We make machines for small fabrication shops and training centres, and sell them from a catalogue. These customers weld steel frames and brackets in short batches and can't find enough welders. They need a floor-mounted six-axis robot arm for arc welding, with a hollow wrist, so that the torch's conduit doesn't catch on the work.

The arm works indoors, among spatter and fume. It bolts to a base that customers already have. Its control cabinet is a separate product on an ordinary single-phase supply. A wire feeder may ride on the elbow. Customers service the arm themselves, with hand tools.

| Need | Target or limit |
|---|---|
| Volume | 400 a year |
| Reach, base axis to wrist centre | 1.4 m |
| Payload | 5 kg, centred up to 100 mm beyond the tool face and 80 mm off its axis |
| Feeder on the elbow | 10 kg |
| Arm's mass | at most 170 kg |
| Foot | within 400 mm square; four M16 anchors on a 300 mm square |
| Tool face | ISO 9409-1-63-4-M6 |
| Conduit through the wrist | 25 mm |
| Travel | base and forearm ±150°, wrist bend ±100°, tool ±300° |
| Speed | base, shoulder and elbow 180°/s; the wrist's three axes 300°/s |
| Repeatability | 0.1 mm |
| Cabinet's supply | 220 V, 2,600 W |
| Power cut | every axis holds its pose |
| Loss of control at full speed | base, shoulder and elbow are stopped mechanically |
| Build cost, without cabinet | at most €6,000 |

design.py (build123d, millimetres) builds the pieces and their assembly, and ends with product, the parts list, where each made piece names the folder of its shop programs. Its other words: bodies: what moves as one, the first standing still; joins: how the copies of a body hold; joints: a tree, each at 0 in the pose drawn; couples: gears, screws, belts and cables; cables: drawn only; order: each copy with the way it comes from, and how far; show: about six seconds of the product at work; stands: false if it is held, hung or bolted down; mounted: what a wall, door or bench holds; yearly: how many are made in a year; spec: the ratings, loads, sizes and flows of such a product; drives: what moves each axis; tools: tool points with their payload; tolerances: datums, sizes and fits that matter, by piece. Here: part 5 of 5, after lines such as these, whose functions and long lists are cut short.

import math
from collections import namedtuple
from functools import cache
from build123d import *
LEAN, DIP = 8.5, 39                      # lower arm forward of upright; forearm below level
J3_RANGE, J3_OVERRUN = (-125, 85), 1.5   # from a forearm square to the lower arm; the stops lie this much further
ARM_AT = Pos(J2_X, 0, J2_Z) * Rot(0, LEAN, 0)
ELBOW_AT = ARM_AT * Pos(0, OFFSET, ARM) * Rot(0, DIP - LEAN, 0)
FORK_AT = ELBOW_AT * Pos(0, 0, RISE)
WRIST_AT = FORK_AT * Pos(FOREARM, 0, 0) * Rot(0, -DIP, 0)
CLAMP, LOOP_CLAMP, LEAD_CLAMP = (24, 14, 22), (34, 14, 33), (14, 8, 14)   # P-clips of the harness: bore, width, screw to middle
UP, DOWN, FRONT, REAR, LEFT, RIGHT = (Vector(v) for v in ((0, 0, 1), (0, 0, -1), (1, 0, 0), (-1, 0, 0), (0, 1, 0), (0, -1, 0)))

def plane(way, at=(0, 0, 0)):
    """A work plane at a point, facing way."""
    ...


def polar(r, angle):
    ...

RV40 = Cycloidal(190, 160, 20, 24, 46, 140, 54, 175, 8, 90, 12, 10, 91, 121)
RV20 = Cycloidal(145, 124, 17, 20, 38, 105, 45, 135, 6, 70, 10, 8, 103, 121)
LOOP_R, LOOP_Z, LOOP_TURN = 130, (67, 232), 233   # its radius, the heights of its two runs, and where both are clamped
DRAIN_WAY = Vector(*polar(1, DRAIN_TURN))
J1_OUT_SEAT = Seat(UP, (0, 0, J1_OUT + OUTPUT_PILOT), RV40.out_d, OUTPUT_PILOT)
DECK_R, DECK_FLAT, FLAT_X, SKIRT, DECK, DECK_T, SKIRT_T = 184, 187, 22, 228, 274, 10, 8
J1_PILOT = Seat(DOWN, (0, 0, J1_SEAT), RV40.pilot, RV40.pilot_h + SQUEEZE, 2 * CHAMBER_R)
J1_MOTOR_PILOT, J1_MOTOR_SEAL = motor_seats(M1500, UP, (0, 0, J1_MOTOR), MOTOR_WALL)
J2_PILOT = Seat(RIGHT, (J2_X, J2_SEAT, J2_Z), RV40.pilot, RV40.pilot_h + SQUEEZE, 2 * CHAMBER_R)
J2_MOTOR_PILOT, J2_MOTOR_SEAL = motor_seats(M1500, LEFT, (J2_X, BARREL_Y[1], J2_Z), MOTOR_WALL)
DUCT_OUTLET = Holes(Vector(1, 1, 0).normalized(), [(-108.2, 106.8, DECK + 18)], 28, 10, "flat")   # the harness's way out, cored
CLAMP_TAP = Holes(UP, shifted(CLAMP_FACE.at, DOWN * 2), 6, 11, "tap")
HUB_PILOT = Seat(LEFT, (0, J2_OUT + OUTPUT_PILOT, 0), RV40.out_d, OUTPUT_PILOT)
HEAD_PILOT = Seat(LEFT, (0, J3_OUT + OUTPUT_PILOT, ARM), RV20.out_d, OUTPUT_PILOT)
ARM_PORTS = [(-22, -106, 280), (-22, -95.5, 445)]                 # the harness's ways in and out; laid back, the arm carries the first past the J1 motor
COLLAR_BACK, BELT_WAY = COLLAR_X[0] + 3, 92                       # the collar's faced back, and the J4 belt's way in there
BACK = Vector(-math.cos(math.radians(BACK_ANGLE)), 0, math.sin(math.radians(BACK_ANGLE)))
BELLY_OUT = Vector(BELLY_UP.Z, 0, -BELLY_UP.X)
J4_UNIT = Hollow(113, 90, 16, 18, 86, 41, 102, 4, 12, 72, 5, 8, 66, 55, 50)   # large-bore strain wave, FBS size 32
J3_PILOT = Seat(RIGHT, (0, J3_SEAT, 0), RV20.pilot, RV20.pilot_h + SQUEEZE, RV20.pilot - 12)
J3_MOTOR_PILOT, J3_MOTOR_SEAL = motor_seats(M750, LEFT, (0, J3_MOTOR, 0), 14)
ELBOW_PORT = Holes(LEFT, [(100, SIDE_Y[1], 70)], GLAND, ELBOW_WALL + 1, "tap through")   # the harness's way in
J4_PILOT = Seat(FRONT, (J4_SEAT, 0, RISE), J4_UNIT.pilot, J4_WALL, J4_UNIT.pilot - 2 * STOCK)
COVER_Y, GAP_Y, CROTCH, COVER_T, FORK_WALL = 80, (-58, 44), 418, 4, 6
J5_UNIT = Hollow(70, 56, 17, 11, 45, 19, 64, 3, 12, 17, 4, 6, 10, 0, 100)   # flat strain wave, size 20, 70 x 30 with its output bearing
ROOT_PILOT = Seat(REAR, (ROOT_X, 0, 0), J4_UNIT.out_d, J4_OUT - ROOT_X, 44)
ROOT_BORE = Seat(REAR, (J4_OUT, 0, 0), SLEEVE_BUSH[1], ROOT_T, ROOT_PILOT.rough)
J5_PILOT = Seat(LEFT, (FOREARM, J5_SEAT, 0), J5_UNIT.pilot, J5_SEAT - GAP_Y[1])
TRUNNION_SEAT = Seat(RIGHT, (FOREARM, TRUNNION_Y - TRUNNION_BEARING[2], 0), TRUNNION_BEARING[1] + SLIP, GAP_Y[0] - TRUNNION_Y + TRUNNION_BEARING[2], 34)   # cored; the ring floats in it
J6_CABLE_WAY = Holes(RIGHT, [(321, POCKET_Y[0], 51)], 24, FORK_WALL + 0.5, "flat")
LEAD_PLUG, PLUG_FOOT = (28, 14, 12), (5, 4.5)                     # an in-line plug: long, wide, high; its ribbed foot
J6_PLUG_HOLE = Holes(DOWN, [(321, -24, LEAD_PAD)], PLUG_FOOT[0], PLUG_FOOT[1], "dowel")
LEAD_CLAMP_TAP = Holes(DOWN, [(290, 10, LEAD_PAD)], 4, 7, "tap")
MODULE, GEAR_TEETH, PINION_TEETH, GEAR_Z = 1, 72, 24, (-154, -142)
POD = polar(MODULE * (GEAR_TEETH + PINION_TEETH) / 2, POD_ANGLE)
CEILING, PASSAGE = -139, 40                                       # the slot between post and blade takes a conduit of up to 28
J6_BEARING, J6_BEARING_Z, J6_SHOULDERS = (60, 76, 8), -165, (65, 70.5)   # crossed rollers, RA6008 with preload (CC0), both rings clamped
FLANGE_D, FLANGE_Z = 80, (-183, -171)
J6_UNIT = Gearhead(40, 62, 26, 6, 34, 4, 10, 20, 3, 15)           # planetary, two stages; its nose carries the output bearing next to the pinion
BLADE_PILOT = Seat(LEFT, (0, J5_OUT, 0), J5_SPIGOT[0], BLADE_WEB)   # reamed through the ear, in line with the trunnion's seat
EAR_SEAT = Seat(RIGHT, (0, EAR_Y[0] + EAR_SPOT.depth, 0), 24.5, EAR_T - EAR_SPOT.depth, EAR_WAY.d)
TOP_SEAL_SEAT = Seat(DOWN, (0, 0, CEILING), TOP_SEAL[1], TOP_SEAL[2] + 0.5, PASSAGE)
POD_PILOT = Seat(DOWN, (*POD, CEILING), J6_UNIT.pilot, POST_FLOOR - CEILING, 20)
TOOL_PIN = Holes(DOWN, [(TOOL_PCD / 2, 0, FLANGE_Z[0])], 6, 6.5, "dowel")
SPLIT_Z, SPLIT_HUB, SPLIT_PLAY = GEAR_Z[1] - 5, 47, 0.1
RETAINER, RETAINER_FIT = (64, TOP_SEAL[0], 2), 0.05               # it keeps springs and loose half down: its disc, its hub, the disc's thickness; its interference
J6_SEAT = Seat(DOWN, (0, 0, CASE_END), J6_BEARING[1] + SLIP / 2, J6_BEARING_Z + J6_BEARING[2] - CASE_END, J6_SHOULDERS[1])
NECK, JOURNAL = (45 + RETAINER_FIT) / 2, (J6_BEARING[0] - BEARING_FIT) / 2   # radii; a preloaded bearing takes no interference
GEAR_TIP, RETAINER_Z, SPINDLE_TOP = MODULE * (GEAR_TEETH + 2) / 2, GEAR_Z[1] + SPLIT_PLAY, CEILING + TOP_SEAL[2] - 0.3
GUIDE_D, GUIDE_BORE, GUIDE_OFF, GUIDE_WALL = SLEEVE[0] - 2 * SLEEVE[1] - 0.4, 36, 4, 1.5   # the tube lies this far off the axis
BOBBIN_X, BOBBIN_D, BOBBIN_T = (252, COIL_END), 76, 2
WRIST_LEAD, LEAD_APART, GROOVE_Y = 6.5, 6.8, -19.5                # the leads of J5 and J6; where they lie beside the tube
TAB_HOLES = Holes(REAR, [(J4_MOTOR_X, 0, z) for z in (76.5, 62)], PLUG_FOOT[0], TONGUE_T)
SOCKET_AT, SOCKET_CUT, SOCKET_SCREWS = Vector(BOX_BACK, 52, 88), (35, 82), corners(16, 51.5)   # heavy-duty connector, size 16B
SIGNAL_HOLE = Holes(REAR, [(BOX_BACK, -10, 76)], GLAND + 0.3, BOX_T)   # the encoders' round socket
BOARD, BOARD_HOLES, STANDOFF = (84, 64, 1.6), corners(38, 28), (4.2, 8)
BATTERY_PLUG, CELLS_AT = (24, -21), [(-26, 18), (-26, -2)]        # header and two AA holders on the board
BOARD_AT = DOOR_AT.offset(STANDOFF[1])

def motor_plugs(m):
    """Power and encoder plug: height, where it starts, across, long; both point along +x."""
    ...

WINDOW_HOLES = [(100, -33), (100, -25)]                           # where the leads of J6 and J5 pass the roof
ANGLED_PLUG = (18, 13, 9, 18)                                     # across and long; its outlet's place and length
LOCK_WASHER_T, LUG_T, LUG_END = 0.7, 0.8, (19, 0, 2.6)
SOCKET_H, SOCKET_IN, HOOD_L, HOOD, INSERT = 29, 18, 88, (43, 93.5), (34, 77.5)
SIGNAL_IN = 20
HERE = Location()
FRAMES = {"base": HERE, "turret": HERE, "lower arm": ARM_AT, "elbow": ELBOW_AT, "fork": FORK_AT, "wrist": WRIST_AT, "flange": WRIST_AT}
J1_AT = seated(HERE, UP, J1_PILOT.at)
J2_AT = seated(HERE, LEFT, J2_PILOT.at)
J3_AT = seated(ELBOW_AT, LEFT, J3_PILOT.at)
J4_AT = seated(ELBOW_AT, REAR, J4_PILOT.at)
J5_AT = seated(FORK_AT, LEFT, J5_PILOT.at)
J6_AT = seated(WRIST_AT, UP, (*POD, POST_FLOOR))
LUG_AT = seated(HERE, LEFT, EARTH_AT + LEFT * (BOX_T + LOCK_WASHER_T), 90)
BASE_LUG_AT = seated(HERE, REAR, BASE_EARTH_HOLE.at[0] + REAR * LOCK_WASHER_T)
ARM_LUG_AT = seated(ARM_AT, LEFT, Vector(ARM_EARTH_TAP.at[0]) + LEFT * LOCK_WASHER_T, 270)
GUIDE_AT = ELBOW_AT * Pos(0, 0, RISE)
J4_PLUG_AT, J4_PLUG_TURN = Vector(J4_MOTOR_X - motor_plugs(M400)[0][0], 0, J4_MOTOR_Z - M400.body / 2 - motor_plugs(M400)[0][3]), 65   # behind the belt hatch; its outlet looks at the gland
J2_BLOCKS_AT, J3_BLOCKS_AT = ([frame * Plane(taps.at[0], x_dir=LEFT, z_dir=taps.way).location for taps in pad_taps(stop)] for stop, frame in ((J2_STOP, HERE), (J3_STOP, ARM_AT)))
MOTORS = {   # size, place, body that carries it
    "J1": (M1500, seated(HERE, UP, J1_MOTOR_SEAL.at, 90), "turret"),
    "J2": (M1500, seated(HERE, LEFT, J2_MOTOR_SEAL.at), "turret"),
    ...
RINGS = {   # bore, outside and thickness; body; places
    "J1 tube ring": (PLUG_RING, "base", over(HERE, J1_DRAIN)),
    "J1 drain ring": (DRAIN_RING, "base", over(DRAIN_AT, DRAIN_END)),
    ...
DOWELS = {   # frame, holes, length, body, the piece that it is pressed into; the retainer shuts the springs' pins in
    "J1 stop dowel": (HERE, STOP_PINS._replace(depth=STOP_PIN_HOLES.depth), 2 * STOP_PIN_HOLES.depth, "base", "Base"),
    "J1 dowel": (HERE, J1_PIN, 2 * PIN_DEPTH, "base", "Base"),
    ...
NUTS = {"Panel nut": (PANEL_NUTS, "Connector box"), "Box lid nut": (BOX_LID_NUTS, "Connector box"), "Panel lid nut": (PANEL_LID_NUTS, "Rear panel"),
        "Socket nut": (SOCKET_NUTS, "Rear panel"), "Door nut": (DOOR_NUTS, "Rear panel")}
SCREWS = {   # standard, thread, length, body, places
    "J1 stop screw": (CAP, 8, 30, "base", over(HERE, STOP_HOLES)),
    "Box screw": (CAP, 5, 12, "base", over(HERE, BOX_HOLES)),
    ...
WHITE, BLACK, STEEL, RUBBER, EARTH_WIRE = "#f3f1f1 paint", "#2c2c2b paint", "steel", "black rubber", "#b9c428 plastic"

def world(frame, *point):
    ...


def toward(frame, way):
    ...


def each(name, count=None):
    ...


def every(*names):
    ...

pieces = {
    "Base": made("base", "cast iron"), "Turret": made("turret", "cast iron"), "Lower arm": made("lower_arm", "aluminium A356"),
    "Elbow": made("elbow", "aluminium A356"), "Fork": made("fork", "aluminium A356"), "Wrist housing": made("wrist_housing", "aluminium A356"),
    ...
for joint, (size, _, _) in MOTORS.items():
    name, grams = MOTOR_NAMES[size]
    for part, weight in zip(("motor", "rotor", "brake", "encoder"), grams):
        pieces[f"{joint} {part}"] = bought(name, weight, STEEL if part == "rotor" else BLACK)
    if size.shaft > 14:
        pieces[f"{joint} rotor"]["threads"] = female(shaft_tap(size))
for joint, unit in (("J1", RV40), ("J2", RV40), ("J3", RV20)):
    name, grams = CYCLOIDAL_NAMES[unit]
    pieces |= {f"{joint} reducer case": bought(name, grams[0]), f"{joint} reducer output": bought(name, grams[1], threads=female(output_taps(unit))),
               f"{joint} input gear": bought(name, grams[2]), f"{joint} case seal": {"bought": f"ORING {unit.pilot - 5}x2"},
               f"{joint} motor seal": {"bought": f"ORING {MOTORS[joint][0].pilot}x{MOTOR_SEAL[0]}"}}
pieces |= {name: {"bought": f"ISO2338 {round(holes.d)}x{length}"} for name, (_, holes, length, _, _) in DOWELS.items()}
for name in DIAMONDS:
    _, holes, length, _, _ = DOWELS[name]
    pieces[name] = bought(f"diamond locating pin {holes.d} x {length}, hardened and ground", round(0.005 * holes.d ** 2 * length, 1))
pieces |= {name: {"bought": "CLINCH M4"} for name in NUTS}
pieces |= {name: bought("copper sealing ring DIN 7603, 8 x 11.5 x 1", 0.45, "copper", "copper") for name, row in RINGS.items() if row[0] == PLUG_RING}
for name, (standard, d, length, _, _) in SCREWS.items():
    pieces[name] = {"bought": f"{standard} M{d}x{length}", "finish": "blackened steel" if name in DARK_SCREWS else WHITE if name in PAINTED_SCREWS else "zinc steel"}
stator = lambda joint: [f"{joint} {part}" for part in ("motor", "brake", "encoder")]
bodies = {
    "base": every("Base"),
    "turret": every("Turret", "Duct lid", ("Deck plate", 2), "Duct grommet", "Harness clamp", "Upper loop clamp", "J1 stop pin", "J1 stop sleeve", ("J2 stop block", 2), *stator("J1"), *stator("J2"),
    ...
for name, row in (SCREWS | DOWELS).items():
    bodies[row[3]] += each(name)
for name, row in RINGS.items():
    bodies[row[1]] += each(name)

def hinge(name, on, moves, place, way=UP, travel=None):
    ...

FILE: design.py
# Ranges are the controller's, and count from the pose as drawn. J1 to J4 have buffered stops just beyond both ends;
# J3's lower one holds the wrist off the shoulder. J5 and J6 have only the controller's limits.
joints = [
    hinge("J1", "base", "turret", J1_AT, UP, [-165, 165]),
    hinge("J2", "turret", "lower arm", J2_AT, UP, [-89 - LEAN, 150 - LEAN]),
    hinge("J3", "lower arm", "elbow", J3_AT, UP, [end - DIP + LEAN for end in J3_RANGE]),
    hinge("J4", "elbow", "fork", J4_AT, DOWN, [-167, 167]),
    hinge("J5", "fork", "wrist", J5_AT, UP, [-120 - 90 + DIP, 135 - 90 + DIP]),
    hinge("J6", "wrist", "flange", WRIST_AT * Pos(0, 0, J6_BEARING_Z + J6_BEARING[2] / 2), UP, [-360, 360]),
    hinge("J4 input", "elbow", "J4 input", J4_AT, DOWN), hinge("J5 input", "fork", "J5 input", J5_AT), hinge("J6 pinion", "wrist", "J6 pinion", J6_AT),
    *(hinge(f"{joint} rotor", body, f"{joint} rotor", place, DOWN if joint in ("J4", "J5") else UP) for joint, (_, place, body) in MOTORS.items()),
]
unit = lambda follows, drive, ratio, *between: {"follows": follows, "drive": drive, "ratio": ratio, "between": every(*between), "unit": True}

couples = [
    unit("J1 rotor", "J1", -RV40.ratio, "J1 input gear", "J1 reducer output"), unit("J2 rotor", "J2", RV40.ratio, "J2 input gear", "J2 reducer output"),
    unit("J3 rotor", "J3", -RV20.ratio, "J3 input gear", "J3 reducer output"),
    unit("J4 input", "J4", -J4_UNIT.ratio, "J4 wave generator", "J4 reducer output"), unit("J5 input", "J5", -J5_UNIT.ratio, "J5 wave generator", "J5 reducer output"),
    {"follows": "J4 rotor", "drive": "J4 input", "between": every("J4 motor pulley", "J4 pulley"), "belt": "J4 belt-1"},
    {"follows": "J5 rotor", "drive": "J5 input", "between": every("J5 motor pulley", "J5 pulley"), "belt": "J5 belt-1"},
    {"follows": "J6 pinion", "drive": "J6", "ratio": -GEAR_TEETH / PINION_TEETH, "between": every("J6 pinion", "J6 spindle")},
    unit("J6 rotor", "J6 pinion", J6_UNIT.ratio, "J6 gearhead sun", "J6 gearhead output"),
]
RATINGS = {"J1": (412, 1029, 200), "J2": (412, 1029, 200), "J3": (167, 412, 234), "J4": (43, 92, 349), "J5": (28, 57, 355), "J6": (10, 24, 481)}   # rated and peak N m, degrees a second
drives = [{"joint": joint, "by": every(f"{joint} motor", f"{joint} rotor"), "rated": rated, "peak": peak, "speed": speed, "brake": True} for joint, (rated, peak, speed) in RATINGS.items()]

joins = [[f"{a}-1", f"{b}-1", "press"] for a, b in (
    ("J5 bearing inner ring", "Trunnion"), ("J6 retainer", "J6 spindle"), ("J6 lip seal", "J6 clamp ring"), ("J6 top seal", "Wrist housing"),
    ("J5 lip seal", "J5 bearing cap"), ("J4 sleeve bush", "Fork"), ("Ear cap", "Wrist housing"),
    ("Generator bearing inner ring", "J5 input shaft"), ("Pulley bearing inner ring", "J5 input shaft"), ("J5 wave generator", "J5 input shaft"),
    ("Blade cap", "Wrist housing"), ("Blade plug", "Wrist housing"), ("Hub core plug", "Lower arm"), ("Head core plug", "Lower arm"), ("Trunnion cable bush", "Trunnion"),
    ("J1 stop sleeve", "J1 stop pin"), ("J4 stop sleeve", "J4 stop pin"), ("Window grommet", "J4 motor bracket"), ("J6 lead plug", "Fork"), ("J4 motor plug", "J4 motor"))]
joins += [[copy, f"{row[4]}-1", "press"] for name, row in DOWELS.items() if row[4] for copy in each(name)]
joins += [[copy, "J4 motor bracket-1", "press"] for copy in each("Wrist lead plug", 2)]
joins += [[copy, "Battery door-1", "press"] for copy in each("Standoff", 4)]
joins += [[copy, f"{host}-1", "press"] for name, (_, host) in NUTS.items() for copy in each(name)]
joins += [[f"{a}-1", f"{b}-1", "snap"] for a, b in (("Duct grommet", "Turret"), ("Fork grommet", "Fork"))]

# ---------------------------------------------------------------- harness
def route(body, *corners, frame=None):
    """Corners of a cable's way in a body's own frame: x, y, z, and the bend's radius if it isn't 30."""
    return [(body, ((frame or FRAMES[body]) * Pos(*corner[:3])).position, (*corner, 30)[3]) for corner in map(tuple, corners)]


def round_drum(body, z, *angles):
    return route(body, *[(*polar(LOOP_R, angle), z, 120) for angle in angles])


def beside(trunk, r, angle):
    """The way of one cable of a bundle, r from its middle."""
    aside, out = Vector(0, *polar(r, angle)), []
    ways = [(b[1] - a[1]).normalized() for a, b in zip(trunk, trunk[1:])]
    for (body, at, bend), before, after in zip(trunk, [ways[0], *ways], [*ways, ways[-1]]):
        mitre = aside - before * aside.dot(before + after) / before.dot(before + after)
        out.append((body, at + mitre, bend))
        aside = mitre - after * mitre.dot(after)
    return out


def cable(d, corners, finish=RUBBER):
    """Straight runs from corner to corner, joined by arcs."""
    legs = [b[1] - a[1] for a, b in zip(corners, corners[1:])]
    turns = [0, *(math.tan(math.radians(a.get_angle(b)) / 2) for a, b in zip(legs, legs[1:])), 0]
    room = [0.96 * leg.length / max(a + b, 0.01) for leg, a, b in zip(legs, turns, turns[1:])]
    stops = [(*corners[0][:2], legs[0].normalized())]
    for k, (body, at, bend) in enumerate(corners[1:-1]):
        reach = turns[k + 1] * min(bend, room[k], room[k + 1])
        stops += [(body, at + leg.normalized() * side * reach, leg.normalized()) for leg, side in ((legs[k], -1), (legs[k + 1], 1))[reach < 1:]]
    stops.append((*corners[-1][:2], legs[-1].normalized()))
    return {"d": d, "finish": finish, "through": [[body, [round(v, 1) for v in at], [round(v, 3) for v in way]] for body, at, way in stops]}


def into_plug(joint, which, lead, below=False, bend=30):
    """The last run to a motor's plug: into its end, or into the side of an angled one."""
    m, place, body = MOTORS[joint]
    z, start, d, length = motor_plugs(m)[which]
    end, way = (Vector(start + length / 2, d / 2, z), LEFT) if below else (Vector(start + length, 0, z), FRONT)
    return route(body, (*(end + way * lead), bend), end, frame=place)


PINS, SIGNAL_PINS = SOCKET_AT + FRONT * SOCKET_IN, Vector(SIGNAL_HOLE.at[0]) + FRONT * SIGNAL_IN
LOOP_WAY, FOLD = Vector(*polar(1, LOOP_TURN + 90)), polar(LOOP_R + 5, LOOP_TURN + 126)
LOW_CLAMP, HIGH_CLAMP = (Vector(*polar(LOOP_R, LOOP_TURN), z) for z in LOOP_Z)
FOLD_R = (LOOP_Z[1] - LOOP_Z[0]) / 2
# The cables of a bundle are laced together and sleeved where they move; laces and sleeves aren't drawn
# A hump in the window lets the rear panel come off. In the drum the harness lies folded on its two trays; the fold rolls round at half the turret's speed.
DRUM_RUN = (route("base", PINS, (*(PINS + FRONT * 35), 36), (-160, 4, 146, 40), (*(LOW_CLAMP - LOOP_WAY * 55), 40), (*(LOW_CLAMP + LOOP_WAY * 40), 100))
            + round_drum("base", LOOP_Z[0], LOOP_TURN + 48, LOOP_TURN + 76) + route("base", (*FOLD, LOOP_Z[0], FOLD_R))
            + route("turret", (*FOLD, LOOP_Z[1], FOLD_R)) + round_drum("turret", LOOP_Z[1], LOOP_TURN + 76, LOOP_TURN + 48)
            + route("turret", (*(HIGH_CLAMP + LOOP_WAY * 40), 100), (*(HIGH_CLAMP - LOOP_WAY * 40), 60)))
OUTLET = Vector(DUCT_OUTLET.at[0])
DUCT_RUN = route("turret", (-138, -30, LOOP_Z[1], 60), (-138, 25, OUTLET.Z, 60), (*(OUTLET - DUCT_OUTLET.way * 42), 40), (*(OUTLET + DUCT_OUTLET.way * 40), 36), (-25, 134, OUTLET.Z, 60))
CLAMPED = Vector(CLAMP_TAP.at[0]) + Vector(-CLAMP[2], 0, CLAMP[0] / 2 + 2.5)
# A free loop along the arm's inner face, the run up the arm's hollow, and a loop that winds round the J3 motor.
(PORT_X, _, LOW_PORT), (_, _, HIGH_PORT) = ARM_PORTS
SHOULDER_RUN = (route("turret", (72, 122, OUTLET.Z, 50), (82, 88, 440, 80), (*(CLAMPED + LEFT * 62), 40), (*(CLAMPED + RIGHT * 48), 40), (*(CLAMPED + (3, -52, 46)), 40))
                + route("lower arm", (56, -76, 325, 80), (36, -76, 420, 36), (-44, -62, 420, 36)))
ARM_RUN = (SHOULDER_RUN + route("lower arm", (PORT_X, -46, LOW_PORT, 34), (PORT_X, -156, LOW_PORT, 34), (PORT_X, -141, HIGH_PORT), (PORT_X, 0, HIGH_PORT))
           + route("elbow", (54, 122, -146), (140, 134, -116, 60), (196, 134, -25, 80), (172, 130, 60, 50)))
PORT = Vector(ELBOW_PORT.at[0])
PORT_RUN = route("elbow", PORT + LEFT * 60, PORT + RIGHT * 4)
TRUNK = DRUM_RUN + DUCT_RUN + ARM_RUN + PORT_RUN
TAB_PLUGS = [Vector(p) + REAR * LEAD_PLUG[2] / 2 for p in TAB_HOLES.at]
J6_PLUG = Vector(J6_PLUG_HOLE.at[0]) + DOWN * LEAD_PLUG[2] / 2
COIL_CLAMP = Vector(LEAD_CLAMP_TAP.at[0]) + Vector(0, LEAD_CLAMP[2], -LEAD_CLAMP[0] / 2 - 2.5)
HALF_PLUG = LEAD_PLUG[0] / 2


def in_drum(r, angle, signal=False):
    """A cable's way from its socket to the turret's clamp."""
    way = beside(DRUM_RUN, r, angle)
    if signal:
        start = SIGNAL_PINS + Vector(0, *polar(8, angle))
        return route("base", start, start + FRONT * 25, (*(start + (65, -22, 45)), 25)) + way[3:]
    return way


def up_arm(r, angle, end):
    """Its way on from there, in the arm's bundle."""
    return beside(TRUNK, r, angle)[len(DRUM_RUN):len(DRUM_RUN) + len(DUCT_RUN) + end]


def under_deck(r, x, z, y):
    """Round the J1 reducer over the loop, and out through the window in the turret's neck."""
    level = DECK - DECK_T - 7
    return (route("turret", (-r, -28, LOOP_Z[1] + 4, 60), *[(*polar(r, angle), level, 80) for angle in (160, 130, 100, 70)], (*polar(r, 42), level - 4, 40))
            + route("turret", (x + 12, 8, level - 16, 34), (x, 8, z, 34), (x, y, z, 40)))


def wrist_lead(k, *beside_motor):
    """From its plug on the bracket, up beside the J4 motor to the grommet, and at rest through the sleeve, beside the guide's tube. Then two loose turns, 0.54 m, round the bobbin
    to the fork's clamp: they wind tight after 250 degrees of J4 and lie against the drum after 200, so the lead bends and isn't twisted."""
    (x, y), side = WINDOW_HOLES[k], 0.5 - k
    z, plane_x, exit_y = side * LEAD_APART, sum(BOBBIN_X) / 2 - side * LEAD_APART, COIL_CLAMP.Y + side * LEAD_APART
    def turn(n, count=16):
        """A corner of the spiral, which has eight to a turn."""
        share = n / count
        u, v = polar(32 + (COIL_CLAMP.Z / math.cos(math.pi / 8) - 32) * share ** 1.7, 112.5 - 45 * n)
        return plane_x, u + GUIDE_OFF * (1 - share), v, 60
    groove = [(x, y, z, 20), (COLLAR_BACK - 3, GROOVE_Y, z, 20), (plane_x - 17, GROOVE_Y, z, 22), (plane_x - 4, GROOVE_Y, 12 + z / 2, 22)]
    return (route("elbow", TAB_PLUGS[k] + RIGHT * HALF_PLUG, *[(*p, 20) for p in beside_motor]) + route("elbow", *groove, *map(turn, range(9)), frame=GUIDE_AT)
            + route("fork", *map(turn, range(9, 16)), (plane_x, -23, COIL_CLAMP.Z, 60), (plane_x, exit_y, COIL_CLAMP.Z, 23.4 + z)))


def j6_lead(which, d):
    """From the plug in the fork, loose through grommet, cheek and trunnion to the motor: J5's 128 degrees each way twist 0.37 m of it."""
    side, bend, y = 2 * which - 1, 3.05 * d, -COVER_Y + 2.7
    high, (x, _, z) = UP * 3.1 * side, J6_CABLE_WAY.at[0]
    start, axis = J6_PLUG + RIGHT * HALF_PLUG + high, Vector(-3.5, 0, 2.7 * side - 0.2)
    return (route("fork", start, (*(start + RIGHT * 5), bend), (x, GAP_Y[0] + 2, z + 2 + high.Z, bend), (x, y, z + 2 + high.Z, bend))
            + route("fork", (372, y, 6 + high.Z, 40), (425, y, 43 + high.Z, 40), (490, y, -3 + high.Z, 40))
            + route("fork", (axis.X - 24 + 1.5 * side, y, axis.Z, 22), (axis.X, y, axis.Z, bend), frame=WRIST_AT)
            + route("wrist", (axis.X, POD[1], axis.Z, bend)) + into_plug("J6", which, 6.5, bend=bend)[not which:])


# Rails, all from the cabinet through the base's two sockets:
#   motors    three phases, 200 V, from one drive each, on the rectangular socket: J1 and J2 9.4 A (28 A peak) on 1.5 mm2 and six 40 A contacts;
#             J3 4.6 A (14 A) on 0.75 mm2 and J4 2.8 A (8.4 A) on 0.5 mm2, six 16 A contacts; J5 1.5 A (4.5 A) and J6 1.1 A (3.3 A) on 0.25 mm2, six 10 A contacts
#   brakes    24 V, 0.3 to 0.8 A each, from the drives' brake outputs, on six 10 A contacts and two of 16 A for the return, and a pair in each motor's cable; they close without it
#   encoders  5 V, 0.15 A each, with RS-485 to their drives, on 24 poles of the round socket: J1 to J3 on cables of their own, J4 to J6 as screened pairs in the motor's cable;
#             from its plug in the fork, J6 has one lead for power and brake and one for the encoder
#   backup    3.6 V, 0.4 mA in all, from either cell of the battery board, spliced to the six encoders at the round socket
#   earth     from the rectangular socket to the box's earthing block and to a screw each on base and lower arm; the other links get it through their motors' cables
# Each drive limits its motor's current and trips on overload.
# The stop buttons and their two-channel circuit belong to the cabinet: they take the torque off all drives and drop the brakes.
TO_ELBOW, TO_PORT = len(ARM_RUN), len(ARM_RUN + PORT_RUN) - 1
J4_PLUG_WAY = Vector(*polar(1, J4_PLUG_TURN))
J4_OUTLET = J4_PLUG_AT + DOWN * ANGLED_PLUG[2] + J4_PLUG_WAY * ANGLED_PLUG[3]
cables = [
    cable(11, in_drum(11, 20) + under_deck(112, 111, 322, 175) + route("turret", (0, 175, 350, 45)) + into_plug("J1", 0, 42, bend=40)),
    cable(6, in_drum(13.5, 189, True) + under_deck(123, 110, 338, 165) + route("turret", (0, 165, 420, 45)) + into_plug("J1", 1, 40)),
    cable(11, in_drum(11, 244) + under_deck(134, 123, 320, 131) + into_plug("J2", 0, 56, True, 36)),
    cable(6, in_drum(10.5, 319, True) + under_deck(145, 123, 335, 140) + route("turret", (220, 220, 370)) + into_plug("J2", 1, 44, True)),
    cable(9, in_drum(10, 80) + up_arm(7.3, 0, TO_ELBOW) + route("elbow", (85, 124, 102, 60)) + into_plug("J3", 0, 44)),
    cable(6, in_drum(13.5, 286, True) + up_arm(7.3, 293, TO_ELBOW) + route("elbow", (85, 160, 95, 60)) + into_plug("J3", 1, 32, bend=24)),
    cable(9, in_drum(12, 131) + up_arm(7.3, 154, TO_PORT + 1) + route("elbow", J4_OUTLET + J4_PLUG_WAY * 20, J4_OUTLET)),
    cable(8, in_drum(3, 318) + up_arm(7.3, 77, TO_PORT + 1) + route("elbow", TAB_PLUGS[0] + LEFT * (HALF_PLUG + 12), TAB_PLUGS[0] + LEFT * HALF_PLUG)),
    cable(8, in_drum(6, 178) + up_arm(7.3, 231, TO_PORT + 1) + route("elbow", TAB_PLUGS[1] + LEFT * (HALF_PLUG + 12), TAB_PLUGS[1] + LEFT * HALF_PLUG)),
    cable(WRIST_LEAD, wrist_lead(1, (108, -38, 62), (62, -39, 76), (52, -37, 146), (100, -25, 144))
          + route("fork", (312, COIL_CLAMP.Y - LEAD_APART / 2, COIL_CLAMP.Z, 20)) + into_plug("J5", 0, 20.4, bend=20)),
    cable(WRIST_LEAD, wrist_lead(0, (108, -34, 76.5), (72, -37, 90), (62, -37, 138), (100, -33, 145))
          + route("fork", (J6_PLUG.X, COIL_CLAMP.Y + LEAD_APART / 2, COIL_CLAMP.Z, 26), (*(J6_PLUG + LEFT * (HALF_PLUG + 5)), 30), J6_PLUG + LEFT * HALF_PLUG)),
    cable(5, j6_lead(0, 5)), cable(4.2, j6_lead(1, 4.2)),   # J6's phases, earth and brake; its encoder's three screened pairs
    cable(6, route("base", SIGNAL_PINS, (*(SIGNAL_PINS + FRONT * 42), 20), (*(PINS + (44, 0, 26)), 20), PINS + UP * 26)),   # the encoder pairs of J4 to J6
    cable(3, route("base", BOARD_AT.from_local_coords((*BATTERY_PLUG, BOARD[2] + 7)), BOARD_AT.from_local_coords((*BATTERY_PLUG, 60)), SIGNAL_PINS + (45, 0, 10), SIGNAL_PINS + UP * 10)),
    cable(3.5, route("base", LUG_END, Vector(LUG_END) + FRONT * 40, frame=LUG_AT) + route("base", (-215, -40, 52), PINS + (24, 0, -30), PINS + DOWN * 30), EARTH_WIRE),
    cable(3.5, route("base", LUG_END, Vector(LUG_END) + FRONT * 30, frame=BASE_LUG_AT) + route("base", (-200, 62, 46, 20), PINS + (22, 9, -30), PINS + (0, 9, -30)), EARTH_WIRE),
    cable(3.5, in_drum(14.5, 104) + up_arm(0, 0, len(SHOULDER_RUN))
          + route("lower arm", (-30, -66, 360, 20), (10, -98, 345, 20)) + route("lower arm", (*(Vector(LUG_END) + FRONT * 45), 20), LUG_END, frame=ARM_LUG_AT), EARTH_WIRE),
]


def put(names, way=None, travel=40, frame=HERE):
    copies = [c for name in (names if isinstance(names, list) else [names]) for c in ([name] if name[0] == "@" else every(name))]
    return {"put": copies} | ({"from": toward(frame, way), "travel": travel} if way else {})


def drive_in(name, depth=0):
    """Screws go in along their own axis."""
    _, _, length, _, places = SCREWS[name]
    return put(name, UP, length + depth + 2, places[0])


def lay(name):
    """Washers and sealing rings go on along their own axis."""
    return put(name, UP, 10, RINGS[name][2][0])


def clinch(*names):
    return [put(name, -NUTS[name][0].way, 5) for name in names]


def pin(name):
    frame, holes, length, _, _ = DOWELS[name]
    return put(name, holes.way, length, frame)


def stop_blocks(joint, places):
    """Each block and its screw come from the side that the block faces."""
    return [{"put": [f"{joint} stop {part}-{k + 1}"], "from": toward(place, UP), "travel": 50} for k, place in enumerate(places) for part in ("block", "screw, thread lock")]


def core_plug(name, way):
    """It is brought into the recess and pushed along the arm."""
    return put(name) | {"path": [toward(ARM_AT, way * 14), toward(ARM_AT, RIGHT * 70)]}


def bearing(name):
    return [f"{name} bearing outer ring", f"{name} bearing inner ring"]


def group(name, *steps):
    return {"group": name, "steps": list(steps)}


def whole_motor(joint):
    return put([*stator(joint), f"{joint} rotor"])


def main_drive(joint, frame):
    """Grease plugs, input gear on the motor, O-ring, motor and screws."""
    return [lay(f"{joint} plug ring"), drive_in(f"{joint} grease plug"),
            group(f"{joint} drive", whole_motor(joint), put(f"{joint} input gear", DOWN, 40, frame), drive_in(f"{joint} gear screw, thread lock")),
            put(f"{joint} motor seal", UP, 120, frame), put(f"@{joint} drive", UP, 230, frame), drive_in(f"{joint} motor screw")]


def reducer(joint, frame):
    return [put(f"{joint} case seal", DOWN, 70, frame), put([f"{joint} reducer case", f"{joint} reducer output"], DOWN, 70, frame), drive_in(f"{joint} case screw")]


# The harness is drawn in, and the reducers are filled with grease, before the covers go on; neither is a step here
order = [
    put("Base"), pin("J1 stop dowel"), put("J1 stop", FRONT), drive_in("J1 stop screw"), put("Lower loop clamp", UP, 190), drive_in("Lower loop clamp screw", 180),
    lay("J1 tube ring"), put("J1 drain tube", DRAIN_WAY, 120), lay("J1 drain ring"), drive_in("J1 drain plug"),
    put([("Harness tray", 2)], UP, 190), drive_in("Tray screw", 180), pin("J1 dowel"), put("J1 grease seal", UP, 80),
    group("turret", put("Turret"), *reducer("J1", J1_AT), put("Upper loop clamp", DOWN, 80), drive_in("Upper loop clamp screw", 60),
          group("stop pin", put("J1 stop pin"), put("J1 stop sleeve", DOWN, 25)), put("@stop pin", DOWN, 70), drive_in("Stop pin screw, thread lock", 10),
          *stop_blocks("J2", J2_BLOCKS_AT), put("Duct grommet", DUCT_OUTLET.way, 10)),
    put("@turret", UP, 100), drive_in("J1 output screw"), *main_drive("J1", J1_AT), *reducer("J2", J2_AT), *main_drive("J2", J2_AT),
    put([("Deck plate", 2)], UP, 10), drive_in("Deck plate screw"), put("Harness clamp", UP, 10), drive_in("Clamp screw"),
    group("arm", put("Lower arm"), pin("J2 dowel"), pin("J3 dowel"), core_plug("Hub core plug", DOWN), core_plug("Head core plug", UP), *stop_blocks("J3", J3_BLOCKS_AT),
          put("J2 grease seal", LEFT, 25), put([("Arm gland", 2)], LEFT, 15), put("Arm earth lock washer", LEFT, 10), put("Arm earth lug", LEFT, 10), drive_in("Arm earth screw")),
    put("@arm", RIGHT, 60), lay("J2 output washer"), drive_in("J2 output screw"), lay("Hub plug ring"), drive_in("Hub grease plug"),
    group("elbow", put("Elbow"), *reducer("J3", J3_AT), put("J3 ring", RIGHT, 20), drive_in("J3 ring screw, thread lock"),
          put(["J3 buffer", "J3 buffer bush"], RIGHT, 20), drive_in("J3 buffer screw"), put("Elbow gland", LEFT, 10), *main_drive("J3", J3_AT),
          group("bracket", put("J4 motor bracket"), put([("Wrist lead plug", 2)], REAR, 30, ELBOW_AT), put("Window grommet", UP, 12, ELBOW_AT)),
          put([("J4 shim", 2)], UP, 10, ELBOW_AT), put("@bracket", UP, 230, ELBOW_AT),
          group("J4 drive", whole_motor("J4"), put("J4 motor pulley", FRONT, 30, ELBOW_AT), drive_in("J4 set screw, thread lock")),
          put("@J4 drive", REAR, 230, ELBOW_AT), drive_in("J4 motor screw"),
          put("J4 motor plug") | {"path": [toward(ELBOW_AT, way) for way in (DOWN * 10, LEFT * 25, FRONT * 130)]},
          group("J4 gearing", put(["J4 reducer case", "J4 reducer output", "J4 wave generator"]), put("J4 pulley", REAR, 20, ELBOW_AT), drive_in("J4 pulley screw, thread lock")),
          put("@J4 gearing", FRONT, 105, ELBOW_AT), drive_in("J4 case screw"), put("J4 belt") | {"in_place": "wound"}, drive_in("Bracket screw, thread lock")),
    put("@elbow", LEFT, 60), lay("J3 output washer"), drive_in("J3 output screw"), put("Conduit clip", RIGHT, 50), drive_in("Clip screw"),
    put("Collar cover", UP, 110, ELBOW_AT), drive_in("Collar cover screw, thread lock"),
    group("fork", put("Fork"), pin("J4 dowel"), pin("J4 stop pin"), put("J4 stop sleeve", REAR, 20, FORK_AT), put("J4 sleeve bush", REAR, 20, FORK_AT),
          put("Fork grommet", RIGHT, 35), put("J6 lead plug", DOWN, 100, FORK_AT)),
    put("@fork", FRONT, 30, FORK_AT), lay("J4 output washer"), drive_in("J4 output screw"),
    group("guide", put("J4 lead guide"), put("J4 sleeve", REAR, 130, FORK_AT)), put("@guide", FRONT, 500, FORK_AT), put([("Guide screw", 2)], REAR, 14, FORK_AT),
    put("Lead clamp", DOWN, 150, FORK_AT), drive_in("Lead clamp screw, thread lock", 110),
    group("wrist", put("Wrist housing"), put("Blade plug", LEFT, 10), pin("Gear cover dowel"), put("J6 top seal", DOWN, 20),
          group("J6 drive", whole_motor("J6"), put(["J6 gearhead case", "J6 gearhead sun", "J6 gearhead output"], DOWN, 30), drive_in("J6 motor screw")),
          put("@J6 drive", UP, 200), drive_in("Gearhead screw"), put("J6 pinion", DOWN, 30), put("Pinion washer", DOWN, 15), drive_in("Pinion screw, thread lock"),
          group("spindle", put("J6 spindle"), pin("Spring pin"), pin("Flange dowel"), put("J6 split wheel", UP, 20), put([("J6 spring", 4)], UP, 20), put("J6 retainer", UP, 20)),
          put("@spindle", DOWN, 40), put("Gear cover", DOWN, 30), drive_in("Gear cover screw", 5), put(bearing("J6"), DOWN, 15),
          group("clamp ring", put("J6 clamp ring"), put("J6 lip seal", DOWN, 10)), put("@clamp ring", DOWN, 10), drive_in("Clamp ring screw, thread lock"),
          put("Tool flange", DOWN, 15), drive_in("Flange screw, thread lock", 4)),
    put("@wrist", FRONT, 130, FORK_AT),
    # All three fits of the J5 input shaft are pressed on the bench, with its other end on the anvil; it then slips into the reducer with its cap.
    group("J5 cap", put("J5 bearing cap"), put(bearing("Pulley"), RIGHT, 12), put("J5 lip seal", RIGHT, 8), lay("J5 plug ring"), drive_in("J5 grease plug")),
    group("J5 input", put("J5 input shaft"), put("@J5 cap", LEFT, 20), put("J5 wave generator", RIGHT, 20), put(bearing("Generator"), RIGHT, 10)),
    group("J5 gearing", put(["J5 reducer case", "J5 reducer output"]), put("J5 dowel", RIGHT, 10), put("J5 wave spring", LEFT, 20), put("J5 cap seal", LEFT, 20),
          put("@J5 input", LEFT, 25), put("J5 pulley", LEFT, 12), drive_in("J5 input set screw, thread lock", 5)),
    put("@J5 gearing", LEFT, 55), put("Blade washer", RIGHT, 120), drive_in("J5 output screw"), put("Blade cap", RIGHT, 110),
    put("Ear cap") | {"path": [list(LEFT * 25), list(UP * 50)]},
    # The J5 case screws are tightened after the trunnion is in, so that the reducer's pilot takes up what the two links' seats are off line.
    group("trunnion", put("Trunnion"), put(bearing("J5"), RIGHT, 15), put("Trunnion cable bush", RIGHT, 25)), put("@trunnion", RIGHT, 40), drive_in("Trunnion set screw, thread lock", 12),
    drive_in("J5 case screw"),
    group("J5 drive", whole_motor("J5"), put("J5 motor plate", LEFT, 30), drive_in("J5 motor screw"), put("J5 motor pulley", LEFT, 20), drive_in("J5 motor set screw, thread lock", 5)),
    put("@J5 drive", LEFT, 145), put("J5 belt") | {"in_place": "wound"}, drive_in("Motor plate screw"),
    put("Conduit shield", DOWN, 130, FORK_AT), drive_in("Shield screw", 100), put("Post gasket", UP, 10), put("Post lid", UP, 10), drive_in("Post lid screw"),
    put("Cheek gasket", LEFT, 10), put("Belt cover", LEFT, 10), drive_in("Belt cover screw"),
    {"put": ["Cheek gasket-2"], "from": list(RIGHT), "travel": 10}, put("Cable cover", RIGHT, 10), drive_in("Cable cover screw"),
    put("Belt hatch", BELLY_OUT, 10, ELBOW_AT), drive_in("Belt hatch screw, thread lock"),
    put("Elbow hatch", BACK, 10, ELBOW_AT), drive_in("Hatch screw, thread lock"), put("Duct lid", REAR, 30), drive_in("Duct lid screw"),
    group("box", put("Connector box"), *clinch("Panel nut", "Box lid nut"), put("Earth block", RIGHT, 10), put("Earth lock washer", LEFT, 10), put("Earth lug", LEFT, 10), drive_in("Earth screw")),
    put("@box", REAR, 40), drive_in("Box screw", 70), put("Base earth lock washer", REAR, 10), put("Base earth lug", REAR, 10), drive_in("Base earth screw", 70),
    group("panel", put("Rear panel"), *clinch("Panel lid nut", "Socket nut", "Door nut"), put(["Base socket", "Base plug", "Plug gland"], REAR, 25), drive_in("Socket screw"),
          put(["Signal socket", "Signal plug"], REAR, 25), put("Signal socket nut", FRONT, 25)),
    put("@panel", REAR, 40), drive_in("Panel screw"), put("Box lid", REAR, 90), drive_in("Box lid screw"),
    group("door", put("Battery door"), put([("Standoff", 4)], REAR, 12), put("Battery board", FRONT, 15), drive_in("Board screw")), put("@door", REAR, 40), drive_in("Door screw"),
]


def within(seat):
    return [round(v, 3) for v in Vector(seat.at) - seat.way * seat.depth / 2]


def round_fit(at, d, size):
    return {"at": [round(v, 3) for v in at], "d": round(d, 3), "size": size}


def in_line(datum, *seats, sized=(), position=0.04):
    """A seat's face and bore are the datums; the other seats' axes lie within half of position, if the boring head can cut them. All are H7."""
    return {"general": "ISO 2768-mK", "datums": [list(plane(datum.way, datum.at).from_local_coords((datum.d / 2 + 2, 0, 0))), within(datum)],
            "features": [{"at": within(seat), "d": seat.d, "size": "H7"} | ({"position": position if seat.d <= 100 else 0.06} if seat in seats else {}) for seat in (datum, *seats, *sized)]}


# Each motor's pilot is bored through from its reducer's seat, in the same set-up; so are both seats of J5, in the fork and in the wrist.
tolerances = {"Base": in_line(J1_OUT_SEAT), "Turret": in_line(J2_PILOT, J2_MOTOR_PILOT, J1_PILOT, J1_MOTOR_PILOT), "Lower arm": in_line(HUB_PILOT, sized=[HEAD_PILOT]),
              "Elbow": in_line(J3_PILOT, J3_MOTOR_PILOT, sized=[J4_PILOT]), "Fork": in_line(J5_PILOT, TRUNNION_SEAT, sized=[ROOT_PILOT, ROOT_BORE]),
              "Wrist housing": in_line(BLADE_PILOT, EAR_SEAT, sized=[POD_PILOT, TOP_SEAL_SEAT], position=0.03), "Gear cover": in_line(J6_SEAT),
              "J6 split wheel": {"general": "ISO 2768-mK", "datums": [[SPLIT_HUB / 2 + 1, 0, SPLIT_Z], [0, 0, SPLIT_Z + 1]],
                                 "features": [{"at": [SPLIT_HUB / 2 + 1, 0, GEAR_Z[1]], "place": 0.02}]},
              "J6 retainer": {"general": "ISO 2768-mK", "features": [round_fit((0, 0, RETAINER_Z + 1), 2 * NECK - RETAINER_FIT, "H7")]},
              "Tool flange": {"general": "ISO 2768-mK", "features": [round_fit((0, 0, FLANGE_Z[0] + 3), FLANGE_D, "h8"), round_fit((0, 0, FLANGE_Z[0] + 3), PASSAGE, "H7"),
                                                                     round_fit(Vector(TOOL_PIN.at[0]) + UP * 3, TOOL_PIN.d, "H7")]},
              "together": [["Wrist housing", "Gear cover"]]}   # their dowel holes are reamed through the cover, as a matched pair

product = {
    "name": "Six-axis arc welding robot arm",
    "yearly": 400,
    "pieces": pieces, "bodies": bodies, "joins": joins, "joints": joints, "couples": couples, "drives": drives, "cables": cables, "order": order,
    "tools": [{"on": "Tool flange-1", "at": world(WRIST_AT, 0, 0, FLANGE_Z[0]), "payload_kg": 5}],
    "stands": False, "mounted": ["Base-1"],
    "tolerances": tolerances,
    "spec": {"grams": 150000,
             "volts": 220, "watts": 2600,   # what the cabinet takes from the mains; the arm gets its drives' outputs
             "mates": [["Base-1", "holes 300"], ["Tool flange-1", "PCD 63"]]},
    "show": [
        {"move": {"J1": -45, "J2": 22, "J3": -8, "J5": -14}, "seconds": 1.2},
        {"move": {"J1": 20, "J4": 30, "J6": 90}, "seconds": 2.0, "steady": True},
        {"move": {"J1": 60, "J2": -20, "J3": -25, "J4": -120, "J5": -60, "J6": -270}, "seconds": 1.6},
        {"move": {"J1": 0, "J2": 0, "J3": 0, "J4": 0, "J5": 0, "J6": 0}, "seconds": 1.4},
    ],
}
